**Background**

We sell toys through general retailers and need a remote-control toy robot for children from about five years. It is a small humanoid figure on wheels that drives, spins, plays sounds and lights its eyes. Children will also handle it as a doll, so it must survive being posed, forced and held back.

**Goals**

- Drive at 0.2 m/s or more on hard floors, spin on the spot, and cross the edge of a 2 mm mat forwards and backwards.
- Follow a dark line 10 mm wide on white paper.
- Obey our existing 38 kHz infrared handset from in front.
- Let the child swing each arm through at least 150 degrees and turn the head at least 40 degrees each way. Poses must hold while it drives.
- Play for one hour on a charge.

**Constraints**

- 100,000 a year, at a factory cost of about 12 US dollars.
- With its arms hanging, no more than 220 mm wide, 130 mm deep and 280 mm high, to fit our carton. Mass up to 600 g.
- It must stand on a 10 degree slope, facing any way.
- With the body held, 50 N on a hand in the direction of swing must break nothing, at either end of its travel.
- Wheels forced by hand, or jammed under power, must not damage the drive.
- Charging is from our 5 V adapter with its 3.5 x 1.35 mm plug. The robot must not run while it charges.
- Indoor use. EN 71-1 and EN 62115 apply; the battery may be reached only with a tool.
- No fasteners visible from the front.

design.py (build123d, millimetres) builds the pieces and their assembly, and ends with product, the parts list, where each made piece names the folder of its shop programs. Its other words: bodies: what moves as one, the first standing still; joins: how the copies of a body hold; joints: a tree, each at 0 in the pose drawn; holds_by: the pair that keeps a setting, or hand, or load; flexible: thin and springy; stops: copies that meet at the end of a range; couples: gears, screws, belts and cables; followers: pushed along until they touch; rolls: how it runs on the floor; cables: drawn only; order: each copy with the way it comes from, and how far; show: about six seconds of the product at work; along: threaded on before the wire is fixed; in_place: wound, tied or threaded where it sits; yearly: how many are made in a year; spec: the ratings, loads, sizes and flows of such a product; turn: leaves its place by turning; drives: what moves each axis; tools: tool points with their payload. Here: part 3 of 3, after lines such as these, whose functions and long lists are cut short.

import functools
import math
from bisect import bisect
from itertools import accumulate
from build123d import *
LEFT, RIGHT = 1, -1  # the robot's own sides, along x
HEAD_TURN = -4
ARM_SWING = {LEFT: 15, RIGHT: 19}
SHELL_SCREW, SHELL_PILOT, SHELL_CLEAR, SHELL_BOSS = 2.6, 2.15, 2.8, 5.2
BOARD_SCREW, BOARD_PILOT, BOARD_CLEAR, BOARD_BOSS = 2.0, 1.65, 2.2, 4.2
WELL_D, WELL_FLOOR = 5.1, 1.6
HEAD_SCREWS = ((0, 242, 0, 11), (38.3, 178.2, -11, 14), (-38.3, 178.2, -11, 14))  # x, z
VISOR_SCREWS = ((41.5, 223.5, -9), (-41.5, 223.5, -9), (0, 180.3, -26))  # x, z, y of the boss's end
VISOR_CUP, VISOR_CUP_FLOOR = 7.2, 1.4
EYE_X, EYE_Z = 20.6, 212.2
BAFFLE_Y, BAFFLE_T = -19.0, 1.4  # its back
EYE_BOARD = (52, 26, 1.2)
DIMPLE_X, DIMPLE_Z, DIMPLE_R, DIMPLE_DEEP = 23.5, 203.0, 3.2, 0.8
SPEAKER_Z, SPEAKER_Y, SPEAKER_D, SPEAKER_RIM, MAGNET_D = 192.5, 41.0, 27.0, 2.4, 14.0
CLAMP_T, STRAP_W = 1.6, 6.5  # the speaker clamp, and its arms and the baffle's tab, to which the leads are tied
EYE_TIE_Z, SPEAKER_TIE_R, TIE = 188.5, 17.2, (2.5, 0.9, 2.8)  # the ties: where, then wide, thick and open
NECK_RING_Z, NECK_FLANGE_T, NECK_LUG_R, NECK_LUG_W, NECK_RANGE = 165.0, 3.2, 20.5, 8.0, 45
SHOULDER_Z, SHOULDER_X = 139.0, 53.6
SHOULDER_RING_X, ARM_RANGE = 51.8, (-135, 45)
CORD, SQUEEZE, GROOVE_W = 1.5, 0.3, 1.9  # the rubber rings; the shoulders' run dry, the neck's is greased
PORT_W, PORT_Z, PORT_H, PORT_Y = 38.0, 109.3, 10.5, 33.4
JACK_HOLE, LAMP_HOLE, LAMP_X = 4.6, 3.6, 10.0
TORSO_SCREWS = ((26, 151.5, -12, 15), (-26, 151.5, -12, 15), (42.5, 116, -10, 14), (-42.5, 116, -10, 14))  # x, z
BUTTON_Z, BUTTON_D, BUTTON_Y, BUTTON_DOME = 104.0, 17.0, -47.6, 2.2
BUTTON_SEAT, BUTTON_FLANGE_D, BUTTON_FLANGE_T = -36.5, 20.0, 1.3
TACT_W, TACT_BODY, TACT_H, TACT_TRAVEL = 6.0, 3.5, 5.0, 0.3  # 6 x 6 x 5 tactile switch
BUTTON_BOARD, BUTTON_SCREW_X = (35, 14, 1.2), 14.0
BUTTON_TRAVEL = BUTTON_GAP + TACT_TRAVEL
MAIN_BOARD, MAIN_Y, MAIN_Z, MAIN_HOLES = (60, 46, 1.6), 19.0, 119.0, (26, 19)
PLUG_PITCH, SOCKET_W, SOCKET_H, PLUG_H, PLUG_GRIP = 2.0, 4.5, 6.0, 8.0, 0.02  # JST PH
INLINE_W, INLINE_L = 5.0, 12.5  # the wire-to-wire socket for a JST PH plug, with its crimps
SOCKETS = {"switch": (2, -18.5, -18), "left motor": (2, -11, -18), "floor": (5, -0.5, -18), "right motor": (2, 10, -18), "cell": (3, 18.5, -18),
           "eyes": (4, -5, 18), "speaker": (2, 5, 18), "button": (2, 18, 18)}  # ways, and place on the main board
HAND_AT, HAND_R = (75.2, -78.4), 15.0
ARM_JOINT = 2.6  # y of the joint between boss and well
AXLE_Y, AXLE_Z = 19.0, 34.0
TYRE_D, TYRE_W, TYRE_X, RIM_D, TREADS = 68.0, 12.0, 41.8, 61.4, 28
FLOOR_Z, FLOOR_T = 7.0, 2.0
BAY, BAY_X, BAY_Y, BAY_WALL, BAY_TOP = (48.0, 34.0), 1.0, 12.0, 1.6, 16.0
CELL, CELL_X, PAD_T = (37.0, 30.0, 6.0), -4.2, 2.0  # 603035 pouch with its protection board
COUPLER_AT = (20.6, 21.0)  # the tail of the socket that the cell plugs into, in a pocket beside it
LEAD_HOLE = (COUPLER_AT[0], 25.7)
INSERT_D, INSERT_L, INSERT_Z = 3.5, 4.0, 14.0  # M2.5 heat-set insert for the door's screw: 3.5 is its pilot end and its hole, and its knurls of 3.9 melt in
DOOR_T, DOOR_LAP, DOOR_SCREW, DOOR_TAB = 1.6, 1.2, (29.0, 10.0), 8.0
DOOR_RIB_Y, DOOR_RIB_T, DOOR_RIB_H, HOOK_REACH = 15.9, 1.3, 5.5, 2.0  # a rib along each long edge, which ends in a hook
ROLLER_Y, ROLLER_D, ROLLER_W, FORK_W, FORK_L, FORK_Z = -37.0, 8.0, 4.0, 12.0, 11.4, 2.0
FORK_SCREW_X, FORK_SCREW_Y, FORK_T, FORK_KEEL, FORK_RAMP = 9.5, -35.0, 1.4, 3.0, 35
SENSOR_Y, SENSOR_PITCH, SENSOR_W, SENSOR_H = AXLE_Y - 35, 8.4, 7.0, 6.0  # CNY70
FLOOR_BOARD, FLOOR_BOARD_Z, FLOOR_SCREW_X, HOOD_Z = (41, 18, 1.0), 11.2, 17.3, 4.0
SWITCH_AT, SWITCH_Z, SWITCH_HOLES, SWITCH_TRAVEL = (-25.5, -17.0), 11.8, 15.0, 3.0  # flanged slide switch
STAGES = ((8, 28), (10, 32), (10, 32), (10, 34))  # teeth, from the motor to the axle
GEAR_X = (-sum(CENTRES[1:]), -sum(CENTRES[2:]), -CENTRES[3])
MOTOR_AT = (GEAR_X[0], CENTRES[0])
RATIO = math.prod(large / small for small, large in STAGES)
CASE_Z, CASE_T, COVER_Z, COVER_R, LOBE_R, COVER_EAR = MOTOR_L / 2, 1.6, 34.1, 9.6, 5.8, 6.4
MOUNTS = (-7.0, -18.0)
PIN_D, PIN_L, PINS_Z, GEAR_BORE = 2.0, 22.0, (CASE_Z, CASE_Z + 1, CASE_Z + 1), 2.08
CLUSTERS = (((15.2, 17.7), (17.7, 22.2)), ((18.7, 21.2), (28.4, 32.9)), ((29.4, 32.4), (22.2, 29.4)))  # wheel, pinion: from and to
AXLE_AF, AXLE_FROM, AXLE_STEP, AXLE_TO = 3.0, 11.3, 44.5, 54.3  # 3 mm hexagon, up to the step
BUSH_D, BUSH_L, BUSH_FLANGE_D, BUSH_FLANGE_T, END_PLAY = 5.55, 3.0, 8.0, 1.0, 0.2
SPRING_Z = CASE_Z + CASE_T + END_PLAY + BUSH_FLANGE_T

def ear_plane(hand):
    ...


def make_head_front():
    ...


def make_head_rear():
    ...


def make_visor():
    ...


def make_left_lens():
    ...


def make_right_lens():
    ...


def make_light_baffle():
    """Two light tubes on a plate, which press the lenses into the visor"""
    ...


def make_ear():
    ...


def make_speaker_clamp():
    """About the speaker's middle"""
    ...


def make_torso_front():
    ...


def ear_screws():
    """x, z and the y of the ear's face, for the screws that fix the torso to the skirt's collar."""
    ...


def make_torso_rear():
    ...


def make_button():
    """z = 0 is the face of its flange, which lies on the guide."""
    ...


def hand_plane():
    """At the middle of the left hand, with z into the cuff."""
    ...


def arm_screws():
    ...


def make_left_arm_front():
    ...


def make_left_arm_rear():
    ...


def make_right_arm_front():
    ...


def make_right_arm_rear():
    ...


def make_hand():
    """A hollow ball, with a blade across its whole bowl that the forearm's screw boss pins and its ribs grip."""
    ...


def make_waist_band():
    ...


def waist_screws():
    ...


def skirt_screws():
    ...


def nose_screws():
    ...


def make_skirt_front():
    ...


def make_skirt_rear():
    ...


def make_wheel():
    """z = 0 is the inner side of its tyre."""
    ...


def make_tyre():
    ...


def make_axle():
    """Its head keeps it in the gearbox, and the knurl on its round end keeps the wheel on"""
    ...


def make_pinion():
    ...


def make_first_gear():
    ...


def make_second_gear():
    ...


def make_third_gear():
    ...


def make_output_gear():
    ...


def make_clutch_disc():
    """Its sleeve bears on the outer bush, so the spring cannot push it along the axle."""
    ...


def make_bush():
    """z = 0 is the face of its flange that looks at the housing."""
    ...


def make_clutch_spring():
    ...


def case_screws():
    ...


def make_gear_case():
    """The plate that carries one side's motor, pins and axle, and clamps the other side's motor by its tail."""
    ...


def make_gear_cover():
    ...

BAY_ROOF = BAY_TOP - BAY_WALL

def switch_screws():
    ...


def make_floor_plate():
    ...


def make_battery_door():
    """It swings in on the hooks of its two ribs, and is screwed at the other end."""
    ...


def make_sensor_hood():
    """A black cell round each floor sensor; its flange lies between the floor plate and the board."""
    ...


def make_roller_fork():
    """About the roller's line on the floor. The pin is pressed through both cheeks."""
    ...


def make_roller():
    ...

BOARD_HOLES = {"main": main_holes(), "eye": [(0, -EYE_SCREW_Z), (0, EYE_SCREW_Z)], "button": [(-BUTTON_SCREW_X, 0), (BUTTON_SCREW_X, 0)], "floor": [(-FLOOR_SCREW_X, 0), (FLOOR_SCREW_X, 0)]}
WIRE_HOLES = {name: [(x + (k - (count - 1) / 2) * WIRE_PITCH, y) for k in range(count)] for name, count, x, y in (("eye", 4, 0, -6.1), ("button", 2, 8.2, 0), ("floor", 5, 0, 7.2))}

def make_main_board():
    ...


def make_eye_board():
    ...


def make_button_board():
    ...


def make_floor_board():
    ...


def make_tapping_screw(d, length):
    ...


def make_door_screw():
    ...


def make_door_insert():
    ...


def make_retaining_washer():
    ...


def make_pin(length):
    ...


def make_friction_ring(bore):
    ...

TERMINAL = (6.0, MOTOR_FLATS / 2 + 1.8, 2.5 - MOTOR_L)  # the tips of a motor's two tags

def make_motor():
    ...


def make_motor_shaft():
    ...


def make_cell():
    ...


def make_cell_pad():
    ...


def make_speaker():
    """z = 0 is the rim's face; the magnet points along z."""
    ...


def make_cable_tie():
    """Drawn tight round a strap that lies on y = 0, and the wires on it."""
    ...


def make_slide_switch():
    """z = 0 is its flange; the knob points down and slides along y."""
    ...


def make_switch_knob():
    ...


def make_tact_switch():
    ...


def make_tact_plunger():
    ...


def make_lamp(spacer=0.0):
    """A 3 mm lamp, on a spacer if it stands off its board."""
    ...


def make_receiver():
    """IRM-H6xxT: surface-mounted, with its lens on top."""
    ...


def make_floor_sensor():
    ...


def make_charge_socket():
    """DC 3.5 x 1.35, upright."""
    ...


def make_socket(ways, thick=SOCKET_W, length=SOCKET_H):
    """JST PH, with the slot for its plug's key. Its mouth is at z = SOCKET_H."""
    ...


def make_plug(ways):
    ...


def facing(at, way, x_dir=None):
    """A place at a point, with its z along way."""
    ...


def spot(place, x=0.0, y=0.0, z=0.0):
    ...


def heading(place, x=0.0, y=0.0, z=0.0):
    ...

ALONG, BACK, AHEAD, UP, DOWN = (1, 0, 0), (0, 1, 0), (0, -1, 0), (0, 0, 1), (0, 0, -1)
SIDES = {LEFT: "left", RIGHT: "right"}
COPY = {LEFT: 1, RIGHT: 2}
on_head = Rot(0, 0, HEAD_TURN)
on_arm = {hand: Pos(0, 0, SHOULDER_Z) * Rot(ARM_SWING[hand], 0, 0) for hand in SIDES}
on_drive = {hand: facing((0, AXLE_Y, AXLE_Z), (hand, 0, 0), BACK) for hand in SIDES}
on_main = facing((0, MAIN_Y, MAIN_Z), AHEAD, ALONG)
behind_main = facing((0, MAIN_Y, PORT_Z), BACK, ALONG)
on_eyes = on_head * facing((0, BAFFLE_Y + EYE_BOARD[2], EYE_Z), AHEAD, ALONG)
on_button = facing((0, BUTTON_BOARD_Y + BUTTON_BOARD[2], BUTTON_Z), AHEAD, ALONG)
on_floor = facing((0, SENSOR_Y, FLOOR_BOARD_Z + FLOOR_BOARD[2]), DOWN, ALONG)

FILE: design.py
on_speaker = on_head * facing((0, SPEAKER_Y, SPEAKER_Z), AHEAD, ALONG)
on_eye_tie = on_head * Pos(0, BAFFLE_Y - BAFFLE_T, EYE_TIE_Z)
ARM_ANGLE = math.degrees(math.atan2(DIMPLE_Z - SPEAKER_Z, DIMPLE_X))  # of the speaker clamp
on_speaker_tie = on_speaker * Rot(0, 0, ARM_ANGLE) * facing((SPEAKER_TIE_R, 0, SPEAKER_RIM), ALONG, BACK)
on_coupler = facing((*COUPLER_AT, FLOOR_Z + INLINE_W / 2), AHEAD, ALONG) * Pos(0, 0, INLINE_L - SOCKET_H)
on_switch = Pos(*SWITCH_AT, SWITCH_Z)
on_roller = facing((0, ROLLER_Y, ROLLER_D / 2), ALONG)
on_socket = {name: on_main * Pos(x, y, MAIN_BOARD[2]) for name, (_, x, y) in SOCKETS.items()}
sockets = {ways: [name for name, socket in SOCKETS.items() if socket[0] == ways] for ways in (2, 3, 4, 5)}
NECK_RING_BORE, SHOULDER_RING_BORE = 27.5, 14.5


def rear_screws(screws, place=Location()):
    return [place * facing((x, y + WELL_FLOOR, z), BACK) for x, z, y, *_ in screws]


if __name__ == "__main__":
    shell_screw, board_screw = make_tapping_screw(SHELL_SCREW, 8), make_tapping_screw(BOARD_SCREW, 6)
    long_screw, baffle_screw, floor_screw = make_tapping_screw(SHELL_SCREW, 10), make_tapping_screw(BOARD_SCREW, 8), make_tapping_screw(BOARD_SCREW, 5)
    ear, hand_ball, wheel, tyre, axle, bush, spring = make_ear(), make_hand(), make_wheel(), make_tyre(), make_axle(), make_bush(), make_clutch_spring()
    case, cover, motor, shaft, pin = make_gear_case(), make_gear_cover(), make_motor(), make_motor_shaft(), make_pin(PIN_L)
    pinion, first, second, third, output, disc = make_pinion(), make_first_gear(), make_second_gear(), make_third_gear(), make_output_gear(), make_clutch_disc()
    shoulder_ring, lamp, sensor, tie = make_friction_ring(SHOULDER_RING_BORE), make_lamp(), make_floor_sensor(), make_cable_tie()
    socket, plug = {ways: make_socket(ways) for ways in sockets}, {ways: make_plug(ways) for ways in sockets}
    drives = on_drive.values()
    assembly = Compound(children=[
        Location() * make_floor_plate(),  # Floor plate-1
        Location() * make_skirt_front(),  # Skirt front-1
        Location() * make_skirt_rear(),  # Skirt rear-1
        Location() * make_waist_band(),  # Waist band-1
        Location() * make_torso_front(),  # Torso front-1
        Location() * make_torso_rear(),  # Torso rear-1
        facing((0, BUTTON_SEAT, BUTTON_Z), AHEAD) * make_button(),  # Chest button-1
        on_head * make_head_front(),  # Head front-1
        on_head * make_head_rear(),  # Head rear-1
        on_head * make_visor(),  # Visor-1
        on_head * make_left_lens(),  # Left lens-1
        on_head * make_right_lens(),  # Right lens-1
        on_head * make_light_baffle(),  # Light baffle-1
        *[on_head * ear_plane(hand).location * ear for hand in SIDES],  # Ear
        on_speaker * make_speaker(),  # Speaker-1
        on_speaker * Pos(0, 0, SPEAKER_RIM) * make_speaker_clamp(),  # Speaker clamp-1
        *[place * tie for place in (on_eye_tie, on_speaker_tie)],  # Cable tie
        Pos(0, 0, NECK_RING_Z) * make_friction_ring(NECK_RING_BORE),  # Neck ring-1
        on_arm[LEFT] * make_left_arm_front(),  # Left arm front-1
        on_arm[LEFT] * make_left_arm_rear(),  # Left arm rear-1
        on_arm[RIGHT] * make_right_arm_front(),  # Right arm front-1
        on_arm[RIGHT] * make_right_arm_rear(),  # Right arm rear-1
        *[on_arm[hand] * Rot(0, 0, 90 - 90 * hand) * hand_plane().location * hand_ball for hand in SIDES],  # Hand
        *[facing((hand * SHOULDER_RING_X, 0, SHOULDER_Z), ALONG) * shoulder_ring for hand in SIDES],  # Shoulder ring
        *[drive * Pos(0, 0, TYRE_X) * wheel for drive in drives],  # Wheel
        *[drive * Pos(0, 0, TYRE_X) * tyre for drive in drives],  # Tyre
        *[drive * case for drive in drives],  # Gear case
        *[drive * cover for drive in drives],  # Gear cover

        *[drive * Pos(*MOTOR_AT, CASE_Z) * motor for drive in drives],  # Motor
        *[drive * Pos(*MOTOR_AT, CASE_Z) * shaft for drive in drives],  # Motor shaft
        *[drive * Pos(*MOTOR_AT) * pinion for drive in drives],  # Pinion
        *[drive * Pos(x, 0, z) * pin for drive in drives for x, z in zip(GEAR_X, PINS_Z)],  # Gear pin
        *[drive * Pos(GEAR_X[0], 0) * first for drive in drives],  # First gear
        *[drive * Pos(GEAR_X[1], 0) * second for drive in drives],  # Second gear
        *[drive * Pos(GEAR_X[2], 0) * third for drive in drives],  # Third gear
        *[drive * output for drive in drives],  # Output gear
        *[drive * disc for drive in drives],  # Clutch disc
        *[drive * Pos(0, 0, SPRING_Z) * spring for drive in drives],  # Clutch spring
        *[drive * Pos(0, 0, AXLE_FROM) * axle for drive in drives],  # Axle
        *[drive * Pos(0, 0, SPRING_Z - BUSH_FLANGE_T) * Rot(180, 0, 0) * bush for drive in drives],  # Axle bush
        *[drive * Pos(0, 0, COVER_Z - END_PLAY) * bush for drive in drives],  # Axle bush
        *[drive * Pos(x, y, CASE_Z + 2 * CASE_T) * long_screw for drive in drives for x, y in case_screws()],  # Gearbox screw
        Pos(0, ROLLER_Y, 0) * make_roller_fork(),  # Roller fork-1
        on_roller * make_roller(),  # Roller-1
        on_roller * Pos(0, 0, -FORK_W / 2) * make_pin(FORK_W),  # Roller pin-1
        Pos(0, SENSOR_Y, 0) * make_sensor_hood(),  # Sensor hood-1
        on_floor * make_floor_board(),  # Floor board-1
        *[on_floor * Pos(k * SENSOR_PITCH, 0, FLOOR_BOARD[2]) * sensor for k in (-1, 0, 1)],  # Floor sensor
        on_switch * make_slide_switch(),  # Slide switch-1
        on_switch * Pos(0, SWITCH_TRAVEL / 2) * make_switch_knob(),  # Switch knob-1
        Pos(CELL_X, BAY_Y, FLOOR_Z) * make_cell(),  # Cell-1
        Pos(CELL_X, BAY_Y, BAY_ROOF - PAD_T) * make_cell_pad(),  # Cell pad-1
        Location() * make_battery_door(),  # Battery door-1
        facing((*DOOR_SCREW, FLOOR_Z - DOOR_T), DOWN) * make_door_screw(),  # Door screw-1
        Pos(*DOOR_SCREW, FLOOR_Z) * make_retaining_washer(),  # Retaining washer-1
        Pos(*DOOR_SCREW, INSERT_Z) * make_door_insert(),  # Door insert-1
        on_coupler * make_socket(3, INLINE_W, INLINE_L),  # Cell socket-1
        on_coupler * plug[3],  # Cell plug-1
        on_main * make_main_board(),  # Main board-1
        behind_main * make_charge_socket(),  # Charge socket-1
        behind_main * Pos(LAMP_X, 0) * make_lamp(PORT_Y - MAIN_Y - 5.8),  # Charge lamp-1
        *[on_socket[name] * socket[2] for name in sockets[2]],  # Socket 2
        on_socket["cell"] * socket[3],  # Socket 3-1
        on_socket["eyes"] * socket[4],  # Socket 4-1
        on_socket["floor"] * socket[5],  # Socket 5-1
        *[on_socket[name] * plug[2] for name in sockets[2]],  # Plug 2
        on_socket["cell"] * plug[3],  # Plug 3-1
        on_socket["eyes"] * plug[4],  # Plug 4-1
        on_socket["floor"] * plug[5],  # Plug 5-1
        on_button * make_button_board(),  # Button board-1
        on_button * Pos(0, 0, BUTTON_BOARD[2]) * make_tact_switch(),  # Button switch-1
        on_button * Pos(0, 0, BUTTON_BOARD[2]) * make_tact_plunger(),  # Switch plunger-1
        on_eyes * make_eye_board(),  # Eye board-1
        *[on_eyes * Pos(hand * EYE_X, 0, EYE_BOARD[2]) * lamp for hand in SIDES],  # Eye lamp
        on_eyes * Pos(0, 0, EYE_BOARD[2]) * make_receiver(),  # Infrared receiver-1
        *[place * shell_screw for place in rear_screws(HEAD_SCREWS, on_head)],  # Head screw
        *[place * shell_screw for place in rear_screws(TORSO_SCREWS)],  # Torso screw
        *[place * shell_screw for hand in SIDES for place in rear_screws([(hand * x, z, ARM_JOINT) for x, z in arm_screws()], on_arm[hand])],  # Arm screw
        *[place * shell_screw for place in rear_screws(nose_screws() + skirt_screws() + waist_screws())],  # Skirt screw
        *[facing((x, y, z), AHEAD) * shell_screw for x, z, y in ear_screws()],  # Waist screw
        *[Pos(0, AXLE_Y + y, AXLE_Z + CASE_T) * long_screw for y in MOUNTS],  # Mounting screw
        *[on_head * facing((x, y + VISOR_CUP_FLOOR, z), BACK) * board_screw for x, z, y in VISOR_SCREWS],  # Visor screw
        *[on_eyes * facing((x, y, 0), DOWN) * baffle_screw for x, y in BOARD_HOLES["eye"]],  # Baffle screw
        *[on_speaker * Pos(hand * DIMPLE_X, DIMPLE_Z - SPEAKER_Z, SPEAKER_RIM + CLAMP_T) * board_screw for hand in SIDES],  # Clamp screw
        *[on_main * Pos(x, y, MAIN_BOARD[2]) * board_screw for x, y in BOARD_HOLES["main"]],  # Board screw
        *[on_button * facing((x, y, 0), DOWN) * board_screw for x, y in BOARD_HOLES["button"]],  # Board screw
        *[on_floor * facing((x, y, 0), DOWN) * floor_screw for x, y in BOARD_HOLES["floor"]],  # Sensor screw
        *[Pos(x, y, SWITCH_Z + 0.5) * floor_screw for x, y in switch_screws()],  # Switch screw
        *[facing((hand * FORK_SCREW_X, FORK_SCREW_Y, FLOOR_Z - FORK_T), DOWN) * board_screw for hand in SIDES],  # Fork screw
    ])


# ---------------------------------------------------------------- the product

def made(name, material, finish, **more):
    return {name: {"folder": name.lower().replace(" ", "_"), "material": material, "finish": finish, **more}}


def copies(name, *numbers):
    return [f"{name}-{n}" for n in numbers]


def put(names, way=None, travel=20):
    step = {"put": [names] if isinstance(names, str) else names}
    return {**step, "from": list(way), "travel": travel} if way else step


def group(name, *steps):
    return {"group": name, "steps": list(steps)}


WIRE_D = {26: 1.2, 28: 1.0}  # by AWG
CELL_WIRES = ("red", "black", "white")  # plus, minus and thermistor


def lead(socket, gauge, colours, ends, leaving, route, body="base"):
    """The wires of one lead, side by side along x from their ends to their plug. route: points on the base, or places on the body that the ends lie on."""
    wires = []
    for k, (colour, end) in enumerate(zip(colours, ends)):
        lane = k - (len(colours) - 1) / 2
        through = [[body, list(end), list(leaving)]]
        aside = lane * (WIRE_D[gauge] + 0.1)
        through += [[body, spot(p, aside)] if isinstance(p, Location) else ["base", spot(Pos(p), aside)] for p in route]
        through.append(["base", spot(on_socket[socket], lane * PLUG_PITCH, 0, PLUG_H), list(BACK)])
        wires.append({"d": WIRE_D[gauge], "finish": f"{colour} plastic", "through": through})
    return wires


def tied(place):
    """The way of a lead through a cable tie."""
    return [place * Pos(0, TIE[2] - WIRE_D[28] / 2, z) for z in (-TIE[0] / 2, TIE[0] / 2)]


def motor_tags(hand):
    return [spot(on_drive[hand], MOTOR_AT[0] + way * TERMINAL[0], MOTOR_AT[1] + TERMINAL[1] - 0.3, CASE_Z + TERMINAL[2]) for way in (-1, 1)]


def rising(x):
    """From the waist up to the lower row of plugs."""
    return [(0.8 * x, -3, 76), (0.9 * x, -1, 90), (x, 3.5, 99.5)]


def drive_steps(hand):
    n, out = COPY[hand], (hand, 0, 0)
    return [put(f"First gear-{n}", out, 25), put(f"Second gear-{n}", out, 25), put(f"@{SIDES[hand]} axle", out, 30), put(f"Third gear-{n}", out, 20), put(f"Axle bush-{n + 2}", out, 30),
            put(f"Gear cover-{n}", out, 45), put(copies("Gearbox screw", 2 * n - 1, 2 * n), out, 15)]


def drive_groups(hand):
    n, side, out = COPY[hand], SIDES[hand], (hand, 0, 0)
    return [group(f"{side} motor", put([f"Motor-{n}", f"Motor shaft-{n}"]), put(f"Pinion-{n}", out, 10)),
            group(f"{side} case", put(f"Gear case-{n}"), put(copies("Gear pin", 3 * n - 2, 3 * n - 1, 3 * n), out, 15)),
            group(f"{side} axle", put(f"Axle-{n}"), put(f"Axle bush-{n}", out, 48), put(f"Clutch spring-{n}", out, 45), put(f"Output gear-{n}", out, 38), put(f"Clutch disc-{n}", out, 35)),
            group(f"{side} wheel", put(f"Wheel-{n}"), put(f"Tyre-{n}", out, 20))]


def arm_group(hand):
    n, side, back = COPY[hand], SIDES[hand], heading(on_arm[hand], y=1)
    return group(f"{side} arm", put(f"{side.title()} arm front-1"), put(f"Hand-{n}", back, 25), put(f"{side.title()} arm rear-1", back, 25),
                 put(copies("Arm screw", 2 * n - 1, 2 * n), back, 30), put(f"Shoulder ring-{n}", (-hand, 0, 0), 10))


def hinge(name, at, axis=ALONG, **more):
    return {"name": name, "type": "hinge", "on": "base", "moves": name, "at": list(at), "axis": list(axis), **more}


WHITE, BLACK, BLUE, NATURAL = "#f3f1ec plastic", "#121214 plastic", "#0b6cb8 paint", "#eeeadc plastic"
GEARS = ("Pinion", "First gear", "Second gear", "Third gear", "Output gear")
TRAIN = ("rotor", "first gear", "second gear", "third gear", "wheel")
head_back, head_ahead = heading(on_head, y=1), heading(on_head, y=-1)
neck_range = [-NECK_RANGE - HEAD_TURN, NECK_RANGE - HEAD_TURN]
arm_range = {hand: [end - ARM_SWING[hand] for end in ARM_RANGE] for hand in SIDES}
all_sockets = [(f"Socket {ways}-{k + 1}", f"Plug {ways}-{k + 1}") for ways, names in sockets.items() for k in range(len(names))]
MOTOR = "DC motor, 130 size, 3.7 V 1.3 W, 9000 rpm at 0.75 mN m, 1.5 A stalled, with knurled shaft and suppression capacitor"
SLIDE_SWITCH, TACT_SWITCH = "slide switch, 1 pole 2 ways, flange with holes 15 apart, 50 V 0.5 A", "tactile switch 6 x 6 x 5, 12 V 50 mA, 1.0 N"

# The robot alone: its infrared handset and charging lead are left out
product = {
    "name": "Vivitar ROBO remote-control toy robot",
    "yearly": 100000,
    "pieces": {
        **{name: piece for white in ("Head front", "Head rear", "Torso front", "Torso rear", "Skirt front", "Skirt rear", "Left arm front", "Left arm rear", "Right arm front", "Right arm rear",
                                     "Wheel", "Floor plate", "Battery door", "Light baffle", "Speaker clamp") for name, piece in made(white, "ABS", WHITE).items()},
        **{name: piece for black in ("Waist band", "Chest button", "Sensor hood", "Roller fork") for name, piece in made(black, "ABS", BLACK).items()},
        **made("Visor", "PC", BLACK),  # dyed to pass infrared only
        **made("Left lens", "PC", "#74b9ee plastic"), **made("Right lens", "PC", "#74b9ee plastic"),  # translucent
        **made("Ear", "ABS", BLUE), **made("Hand", "ABS", BLUE),
        **made("Tyre", "TPE", "black rubber"),
        **made("Roller", "acetal (POM)", BLACK),
        **{name: piece for gear in ("Pinion", "Second gear", "Output gear", "Axle bush") for name, piece in made(gear, "acetal (POM)", NATURAL).items()},
        **{name: piece for gear in ("First gear", "Third gear", "Clutch disc", "Gear case", "Gear cover") for name, piece in made(gear, "PA6", NATURAL).items()},
        **made("Axle", "cold-heading steel C10C", "nickel"),
        **made("Clutch spring", "stainless steel 304", "stainless steel"),
        **{name: piece for board in ("Main board", "Eye board", "Button board", "Floor board") for name, piece in made(board, "FR4", "green").items()},
        "Motor": {"bought": MOTOR, "material": "steel", "finish": "zinc steel", "grams": 17},
        "Motor shaft": {"bought": MOTOR, "material": "steel", "finish": "steel", "grams": 0.7},
        "Cell": {"bought": "lithium-ion pouch cell 603035, 3.7 V 600 mAh, with protection board and thermistor", "finish": "aluminium", "grams": 13},
        "Cell pad": {"bought": "self-adhesive foam pad 28 x 20 x 2", "material": "foam", "finish": "black foam", "grams": 0.1},
        "Speaker": {"bought": "speaker 27 mm, 8 ohm 1 W", "finish": "zinc steel", "grams": 6},
        "Slide switch": {"bought": SLIDE_SWITCH, "finish": "zinc steel", "grams": 0.8},
        "Switch knob": {"bought": SLIDE_SWITCH, "finish": BLACK, "grams": 0.1},
        "Button switch": {"bought": TACT_SWITCH, "finish": BLACK, "grams": 0.25},
        "Switch plunger": {"bought": TACT_SWITCH, "finish": BLACK, "grams": 0.05},
        "Eye lamp": {"bought": "LED 3 mm, white, 3 V 20 mA", "finish": "clear", "grams": 0.15},
        "Charge lamp": {"bought": "LED 3 mm, red, 2 V 20 mA, on a spacer", "finish": "red plastic", "grams": 0.25},
        "Infrared receiver": {"bought": "infrared receiver IRM-H638T, 38 kHz, 2.7 to 5.5 V, top view", "finish": BLACK, "grams": 0.1},
        "Floor sensor": {"bought": "reflective infrared sensor CNY70, 950 nm", "finish": BLACK, "grams": 0.6},
        "Charge socket": {"bought": "DC socket 3.5 x 1.35, upright, three tags, 5 V 1 A", "finish": BLACK, "grams": 1},
        **{f"Socket {ways}": {"bought": f"JST PH socket, {ways} ways, 2 A", "material": "PA6", "finish": NATURAL, "grams": 0.1 * ways} for ways in sockets},
        **{f"Plug {ways}": {"bought": f"JST PH plug, {ways} ways, 2 A", "material": "PA6", "finish": NATURAL, "grams": 0.1 * ways} for ways in sockets},
        "Cell socket": {"bought": "wire-to-wire socket for JST PH, 3 ways, 2 A", "material": "PA6", "finish": NATURAL, "grams": 0.3},
        "Cell plug": {"bought": "JST PH plug, 3 ways, 2 A", "material": "PA6", "finish": NATURAL, "grams": 0.3},
        "Neck ring": {"bought": f"ORING {NECK_RING_BORE}x{CORD}"},
        "Shoulder ring": {"bought": f"ORING {SHOULDER_RING_BORE}x{CORD}"},
        "Cable tie": {"bought": "cable tie 2.5 x 60, nylon, cut to length", "material": "PA6", "finish": NATURAL, "grams": 0.1, "flexible": True},
        "Gear pin": {"bought": "ISO2338 2x22"},
        "Roller pin": {"bought": "knurled steel pin 2 x 12, nickel plated", "material": "steel", "finish": "nickel", "grams": 0.3},
        "Door screw": {"bought": "ISO7045 M2.5x8"},
        "Door insert": {"bought": "INSERT M2.5x4"},
        "Retaining washer": {"bought": "screw-retaining washer for M2.5, nylon", "material": "PA6", "finish": NATURAL, "grams": 0.01},
        **{f"{use} screw": {"bought": "TAPPING 2.6x10"} for use in ("Gearbox", "Mounting")},
        "Baffle screw": {"bought": "TAPPING 2x8"},
        **{f"{use} screw": {"bought": "TAPPING 2.6x8"} for use in ("Head", "Torso", "Arm", "Skirt", "Waist")},
        **{f"{use} screw": {"bought": "TAPPING 2x6"} for use in ("Visor", "Clamp", "Board", "Fork")},
        **{f"{use} screw": {"bought": "TAPPING 2x5"} for use in ("Sensor", "Switch")},
    },
    "bodies": {
        "base": ["Floor plate-1"],
        "head": ["Head front-1", "Head rear-1", "Visor-1", "Left lens-1", "Right lens-1", "Light baffle-1", "Eye board-1", "Infrared receiver-1", "Speaker-1", "Speaker clamp-1", "Neck ring-1",
                 *copies("Ear", 1, 2), *copies("Eye lamp", 1, 2), *copies("Cable tie", 1, 2), *copies("Head screw", 1, 2, 3), *copies("Visor screw", 1, 2, 3), *copies("Baffle screw", 1, 2), *copies("Clamp screw", 1, 2)],
        **{f"{SIDES[hand]} arm": [f"{SIDES[hand].title()} arm front-1", f"{SIDES[hand].title()} arm rear-1", f"Hand-{n}", f"Shoulder ring-{n}", *copies("Arm screw", 2 * n - 1, 2 * n)] for hand, n in COPY.items()},
        # the output gear turns with its wheel until the clutch slips, at about 0.12 N m
        **{f"{SIDES[hand]} wheel": [*(f"{name}-{n}" for name in ("Wheel", "Tyre", "Axle", "Output gear", "Clutch disc", "Clutch spring")), *copies("Axle bush", n, n + 2)] for hand, n in COPY.items()},
        **{f"{SIDES[hand]} {TRAIN[k]}": [f"{GEARS[k]}-{n}"] for hand, n in COPY.items() for k in (1, 2, 3)},
        **{f"{SIDES[hand]} rotor": [f"Motor shaft-{n}", f"Pinion-{n}"] for hand, n in COPY.items()},
        "roller": ["Roller-1"],
        "button": ["Chest button-1"],
        "plunger": ["Switch plunger-1"],
        "switch": ["Switch knob-1"],
    },
    "joins": [
        *([f"{name}-{k}", f"Axle-{n}", "press"] for n in (1, 2) for name, k in (("Wheel", n), ("Clutch disc", n), ("Axle bush", n), ("Axle bush", n + 2))),
        *([f"Tyre-{n}", f"Wheel-{n}", "press"] for n in (1, 2)),  # stretched into the wheel's channel, over its keys
        *([f"Pinion-{n}", f"Motor shaft-{n}", "press"] for n in (1, 2)),
        *([f"Gear pin-{k + 1}", f"Gear case-{k // 3 + 1}", "press"] for k in range(6)),
        ["Roller pin-1", "Roller fork-1", "press"], ["Retaining washer-1", "Door screw-1", "press"], ["Cell pad-1", "Floor plate-1", "glue"],
        ["Door insert-1", "Floor plate-1", "press"],  # it goes in hot, and the plastic sets round its knurls
        *([name, "Main board-1", "solder"] for name in ("Charge socket-1", "Charge lamp-1", *(socket for socket, _ in all_sockets))),
        *([plug, socket, "press"] for socket, plug in (*all_sockets, ("Cell socket-1", "Cell plug-1"))),  # plugs hold by their contacts and friction locks, and come out by hand
        *([name, "Eye board-1", "solder"] for name in ("Eye lamp-1", "Eye lamp-2", "Infrared receiver-1")),
        *([name, "Floor board-1", "solder"] for name in copies("Floor sensor", 1, 2, 3)),
        ["Button switch-1", "Button board-1", "solder"],
        ["Cable tie-1", "Light baffle-1", "tie"], ["Cable tie-2", "Speaker clamp-1", "tie"],
    ],
    "joints": [
        *(hinge(f"{side} wheel", spot(on_drive[hand], z=COVER_Z)) for hand, side in SIDES.items()),
        *(hinge(f"{side} {TRAIN[k + 1]}", spot(on_drive[hand], x, 0, CLUSTERS[k][0][0])) for hand, side in SIDES.items() for k, x in enumerate(GEAR_X)),
        *(hinge(f"{side} rotor", spot(on_drive[hand], *MOTOR_AT, CASE_Z)) for hand, side in SIDES.items()),
        hinge("roller", spot(on_roller)),
        *(hinge(f"{side} shoulder", (hand * SHOULDER_RING_X, 0, SHOULDER_Z), moves=f"{side} arm", range=arm_range[hand], holds_by=[f"Shoulder ring-{COPY[hand]}", "Torso front-1"]) for hand, side in SIDES.items()),
        hinge("neck", (0, 0, NECK_RING_Z), UP, moves="head", range=neck_range, holds_by=["Neck ring-1", "Torso front-1"]),
        {"name": "button", "type": "slide", "on": "base", "moves": "button", "at": [0, BUTTON_SEAT, BUTTON_Z], "axis": list(BACK), "range": [0, BUTTON_TRAVEL], "holds_by": "hand"},
        {"name": "plunger", "type": "slide", "on": "base", "moves": "plunger", "at": spot(on_button), "axis": list(BACK), "range": [0, TACT_TRAVEL]},
        {"name": "switch", "type": "slide", "on": "base", "moves": "switch", "at": spot(on_switch), "axis": list(BACK), "range": [-SWITCH_TRAVEL, 0], "holds_by": ["Switch knob-1", "Slide switch-1"]},
    ],
    "stops": [
        *({"joint": f"{side} shoulder", "at": end, "between": [f"{side.title()} arm front-1", "Torso rear-1"]} for hand, side in SIDES.items() for end in arm_range[hand]),
        {"joint": "neck", "at": neck_range[0], "between": ["Head front-1", "Torso front-1"]}, {"joint": "neck", "at": neck_range[1], "between": ["Head rear-1", "Torso rear-1"]},
        {"joint": "button", "at": 0, "between": ["Chest button-1", "Torso front-1"]}, {"joint": "plunger", "at": TACT_TRAVEL, "between": ["Switch plunger-1", "Button switch-1"]},
        *({"joint": "switch", "at": end, "between": ["Switch knob-1", "Slide switch-1"]} for end in (-SWITCH_TRAVEL, 0)),
    ],
    "followers": [{"joint": "plunger", "between": ["Switch plunger-1", "Chest button-1"], "toward": -1}],  # the switch's own spring brings both back
    "couples": [{"follows": f"{side} {TRAIN[k]}", "drive": f"{side} {TRAIN[k + 1]}", "ratio": -STAGES[k][1] / STAGES[k][0], "between": [f"{GEARS[k]}-{COPY[hand]}", f"{GEARS[k + 1]}-{COPY[hand]}"]}
                for hand, side in SIDES.items() for k in (3, 2, 1, 0)],
    # 0.75 mN m at 9000 rpm, through 122 to 1 at two thirds efficiency: 74 rpm, 0.26 m/s. The bridges' limit of 0.55 A sets the peak.
    # The controller ramps the bridges' PWM, 0.4 s from rest to full speed and back: 0.9 m/s2 at most, where the nose lifts at 1.5
    "drives": [{"joint": f"{side} wheel", "by": [f"Motor-{COPY[hand]}", f"Motor shaft-{COPY[hand]}"], "rated": 0.06, "peak": 0.11, "speed": round(9000 * 6 / RATIO), "brake": False} for hand, side in SIDES.items()],
    "tools": [{"on": f"Hand-{COPY[hand]}", "at": spot(on_arm[hand], hand * HAND_AT[0], 0, HAND_AT[1]), "payload_kg": 0} for hand in SIDES],
    "rolls": {"along": list(AHEAD), "wheels": [["left wheel", "Tyre-1"], ["right wheel", "Tyre-2"], ["roller", "Roller-1"]]},
    # Supply rails
    #   VBUS   5 V, 0.3 A     charge socket, on the main board -> resettable fuse, clamp and diode, against a wrong or reversed adapter -> TP4056 charger, which watches the cell's thermistor, and the charge lamp
    #   VBAT   3.7 V, 1.5 A   cell -> its plug, behind the door -> lead "cell" -> resettable fuse -> power transistors. The slide switch works their gates (lead "switch", 4 uA) through the charge socket's
    #                         break contact, so that the robot is dead while a plug is in, and the charge ends
    #   VSW    3.7 V, 1.5 A   from the power transistors: DRV8833 bridges (2 x 0.55 A), sound amplifier (0.25 A) and both regulators (0.1 A); it sags 0.65 V at that peak
    #   +3V0   3.0 V, 0.02 A  regulator: controller and sound memory
    #   +3V3   3.3 V, 0.08 A  regulator that the controller switches: floor sensors, eye lamps, infrared receiver
    # Loads and inputs
    #   left and right motor  DRV8833 bridges A and B (2.7 to 10.8 V, 1.5 A each), which chop at 0.55 A, by leads "left motor" and "right motor" (26 AWG); a jammed motor takes 0.75 W; no brake, no encoder
    #   floor sensors         three analogue inputs, by lead "floor"
    #   eye lamps, receiver   a transistor and an input, by lead "eyes" through the neck
    #   speaker               PAM8302 amplifier, by lead "speaker" through the neck
    #   chest button          an input, by lead "button": it wakes the robot, or shuts down bridges, amplifier and +3V3, which leaves about 15 uA
    #   cell voltage          an analogue input: under 3.5 V at rest the robot shuts down likewise
    "cables": [
        *({"d": WIRE_D[26], "finish": f"{colour} plastic", "through": [["base", spot(Pos(CELL_X + CELL[0] / 2, 0.3 - k * PLUG_PITCH, FLOOR_Z + CELL[2] / 2)), list(ALONG)],
                                                                      ["base", spot(on_coupler, k * PLUG_PITCH, 0, PLUG_H), list(BACK)]]} for k, colour in zip((-1, 0, 1), CELL_WIRES)),
        *lead("cell", 26, CELL_WIRES, [spot(on_coupler, k * PLUG_PITCH, 0, SOCKET_H - INLINE_L) for k in (-1, 0, 1)], BACK,
              [(LEAD_HOLE[0], 24.4, 10.8), (*LEAD_HOLE, 15), (21, 27.8, 21), (22, 32.5, 27), (21, 36, 37), (19, 34, 47), (15, 25, 59), (14, 6, 68), (15, -1, 79), (17, -1, 90), (18.5, 3.5, 99.5)]),
        *lead("switch", 28, ("red", "red"), [spot(on_switch, 4.6, y, 3.9) for y in (-3, 0)], (0.4, -0.9, 0), [(-18.5, -29, 16), (-18, -37, 28), (-17, -36, 48), (-15, -18, 61), *rising(-18.5)]),
        *lead("left motor", 26, ("blue", "yellow"), motor_tags(LEFT), UP, [(-9.5, -9, 63), *rising(-11)]),
        *lead("right motor", 26, ("blue", "yellow"), motor_tags(RIGHT), (-0.35, -0.93, 0), [(8.5, -29, 16), (7.5, -37, 28), (7.5, -36, 48), (7.5, -18, 61), *rising(10)]),
        *lead("floor", 28, ("red", "orange", "yellow", "green", "black"), [spot(on_floor, *at) for at in WIRE_HOLES["floor"]], UP,
              [(0, -25, 18), (0, -30, 25), (0, -34, 35), (0, -33, 48), (0, -18, 61), *rising(-0.5)]),
        *lead("button", 28, ("white", "black"), [spot(on_button, *at) for at in WIRE_HOLES["button"]], BACK,  # 135 long, folded in the chest: it is plugged in with the chest lying open
              [(8.5, -21, 105.5), (9.5, -19, 113), (10.5, -25, 121), (11.5, -30, 132), (12.5, -27, 143), (13.5, -19, 147), (14.5, -13, 141), (15.5, -15, 130), (16.5, -14, 119), (17, -8, 114.5),
               (17.5, -2.5, 120), (18, -3, 130), (18, 1.5, 136.3)]),
        *lead("eyes", 28, ("red", "yellow", "green", "black"), [spot(on_eyes, *at) for at in WIRE_HOLES["eye"]], head_back,
              [on_head * Pos(0, -11.5, 200), on_head * Pos(0, -15, 194), *tied(on_eye_tie)[::-1], on_head * Pos(-1, -14.5, 181), on_head * Pos(-3, -7, 175), (-4, -4, 165), (-5, -5, 155), (-5, -3, 143), (-5, 3, 137.5)], "head"),
        *lead("speaker", 28, ("grey", "grey"), [spot(on_speaker, x, -8.2, SPEAKER_RIM + 0.8) for x in (2, -2)], head_ahead,
              [on_speaker * Pos(1.5, -4.5, 9) * Rot(0, 0, 170), on_speaker * Pos(7, 2.5, 7) * Rot(0, 0, 130), *tied(on_speaker_tie), on_speaker * Pos(21.5, 9.5, 9) * Rot(0, 0, 100),
               on_speaker * Pos(20, 6, 20) * Rot(0, 0, 45), on_head * Pos(9, 7, 185), (5, 1, 169), (5, -4, 155), (5, -3, 143), (5, 3, 137.5)], "head"),
    ],
    "order": [
        *drive_groups(LEFT), *drive_groups(RIGHT),
        group("gearbox", put("@left case"), put("@left motor", (-1, 0, 0), 40), put("@right motor", (-1, 0, 0), 40), put("@right case", (-1, 0, 0), 40), *drive_steps(LEFT), *drive_steps(RIGHT)),
        group("fork", put("Roller fork-1"), put("Roller-1", UP, 12), put("Roller pin-1", ALONG, 16)),
        group("floor board", put("Floor board-1"), put(copies("Floor sensor", 1, 2, 3), DOWN, 8)),
        put("Floor plate-1"), put("Door insert-1", UP, 8), put("Sensor hood-1", UP, 12), put("@floor board", UP, 12), put(copies("Sensor screw", 1, 2), UP, 10),
        put(["Slide switch-1", "Switch knob-1"], UP, 12), put(copies("Switch screw", 1, 2), UP, 12), put("@fork", DOWN, 10), put(copies("Fork screw", 1, 2), DOWN, 10),
        put("@gearbox", UP, 30), put(copies("Mounting screw", 1, 2), UP, 30),
        put("Skirt front-1", AHEAD, 70), put(copies("Skirt screw", 1, 2), BACK, 12), put("Skirt rear-1", BACK, 65), put(copies("Skirt screw", 3, 4), BACK, 25),
        put("Waist band-1", UP, 20), put(copies("Skirt screw", 5, 6), BACK, 40), put("@left wheel", ALONG, 22), put("@right wheel", (-1, 0, 0), 22),  # each backs the other in the press
        group("cell plug", put("Cell socket-1"), put("Cell plug-1", AHEAD, 8)),
        put("Cell pad-1", DOWN, 12), put("@cell plug", DOWN, 12), put("Cell-1", DOWN, 12), put("Retaining washer-1", DOWN, 5),
        {"put": ["Battery door-1"], "turn": {"at": [BAY_X - BAY[0] / 2, BAY_Y, FLOOR_Z - DOOR_T], "axis": list(BACK), "angle": 35}, "path": [[HOOK_REACH, 0, -10]]},
        put("Door screw-1", DOWN, 10),
        group("eye board", put("Eye board-1"), put([*copies("Eye lamp", 1, 2), "Infrared receiver-1"], head_ahead, 8)),
        group("head rear", put("Head rear-1"), put("Speaker-1", head_ahead, 45), put("Speaker clamp-1", head_ahead, 45), put(copies("Clamp screw", 1, 2), head_ahead, 45),
              {"put": ["Cable tie-2"], "in_place": "tied"}),
        group("head", put("Head front-1"), put("Visor-1", head_back, 45), put(copies("Visor screw", 1, 2, 3), head_back, 35), put(["Left lens-1", "Right lens-1"], head_back, 45),
              put("Light baffle-1", head_back, 40), put("@eye board", head_back, 30), put(copies("Baffle screw", 1, 2), head_back, 30), {"put": ["Cable tie-1"], "in_place": "tied"},
              put(copies("Ear", 1, 2), head_back, 25), put("@head rear", head_back, 30), put(copies("Head screw", 1, 2, 3), head_back, 65), put("Neck ring-1", DOWN, 10)),
        arm_group(LEFT), arm_group(RIGHT),
        group("main board", put("Main board-1"), put([socket for socket, _ in all_sockets], AHEAD, 8), put(["Charge socket-1", "Charge lamp-1"], BACK, 8)),
        group("back", put("Torso rear-1"), put("@main board", AHEAD, 50), put(copies("Board screw", 1, 2, 3, 4), AHEAD, 35)),
        group("button board", put("Button board-1"), put(["Button switch-1", "Switch plunger-1"], AHEAD, 8)),
        group("chest", put("Torso front-1"), put("Chest button-1", BACK, 55), put("@button board", BACK, 45), put(copies("Board screw", 5, 6), BACK, 45)),
        # from here the robot lies on its back in a nest, so that head and arms rest in their half sockets, located by their flanges
        put("@back", BACK, 50), put(copies("Waist screw", 1, 2), AHEAD, 20), put("@head", AHEAD, 30), put("@left arm", AHEAD, 25), put("@right arm", AHEAD, 25), put([plug for _, plug in all_sockets], AHEAD, 10),
        put("@chest", AHEAD, 50), put(copies("Torso screw", 1, 2, 3, 4), BACK, 60),
    ],
    "show": [
        {"move": {"button": BUTTON_TRAVEL}, "seconds": 0.2}, {"move": {"button": 0}, "light": True, "seconds": 0.3},
        {"move": {"left shoulder": -110, "right shoulder": -60, "neck": 30}, "seconds": 1.2},
        {"move": {"roll": 260}, "seconds": 1.5},
        {"move": {"left shoulder": -50, "right shoulder": -120, "neck": -30}, "seconds": 1.2},
        {"move": {"roll": 0, "left shoulder": 0, "right shoulder": 0, "neck": 0}, "seconds": 1.6},
    ],
    "spec": {"size": [199, 111, 250], "grams": 500, "volts": 3.7, "watts": 2.2, "run_hours": 1},
}
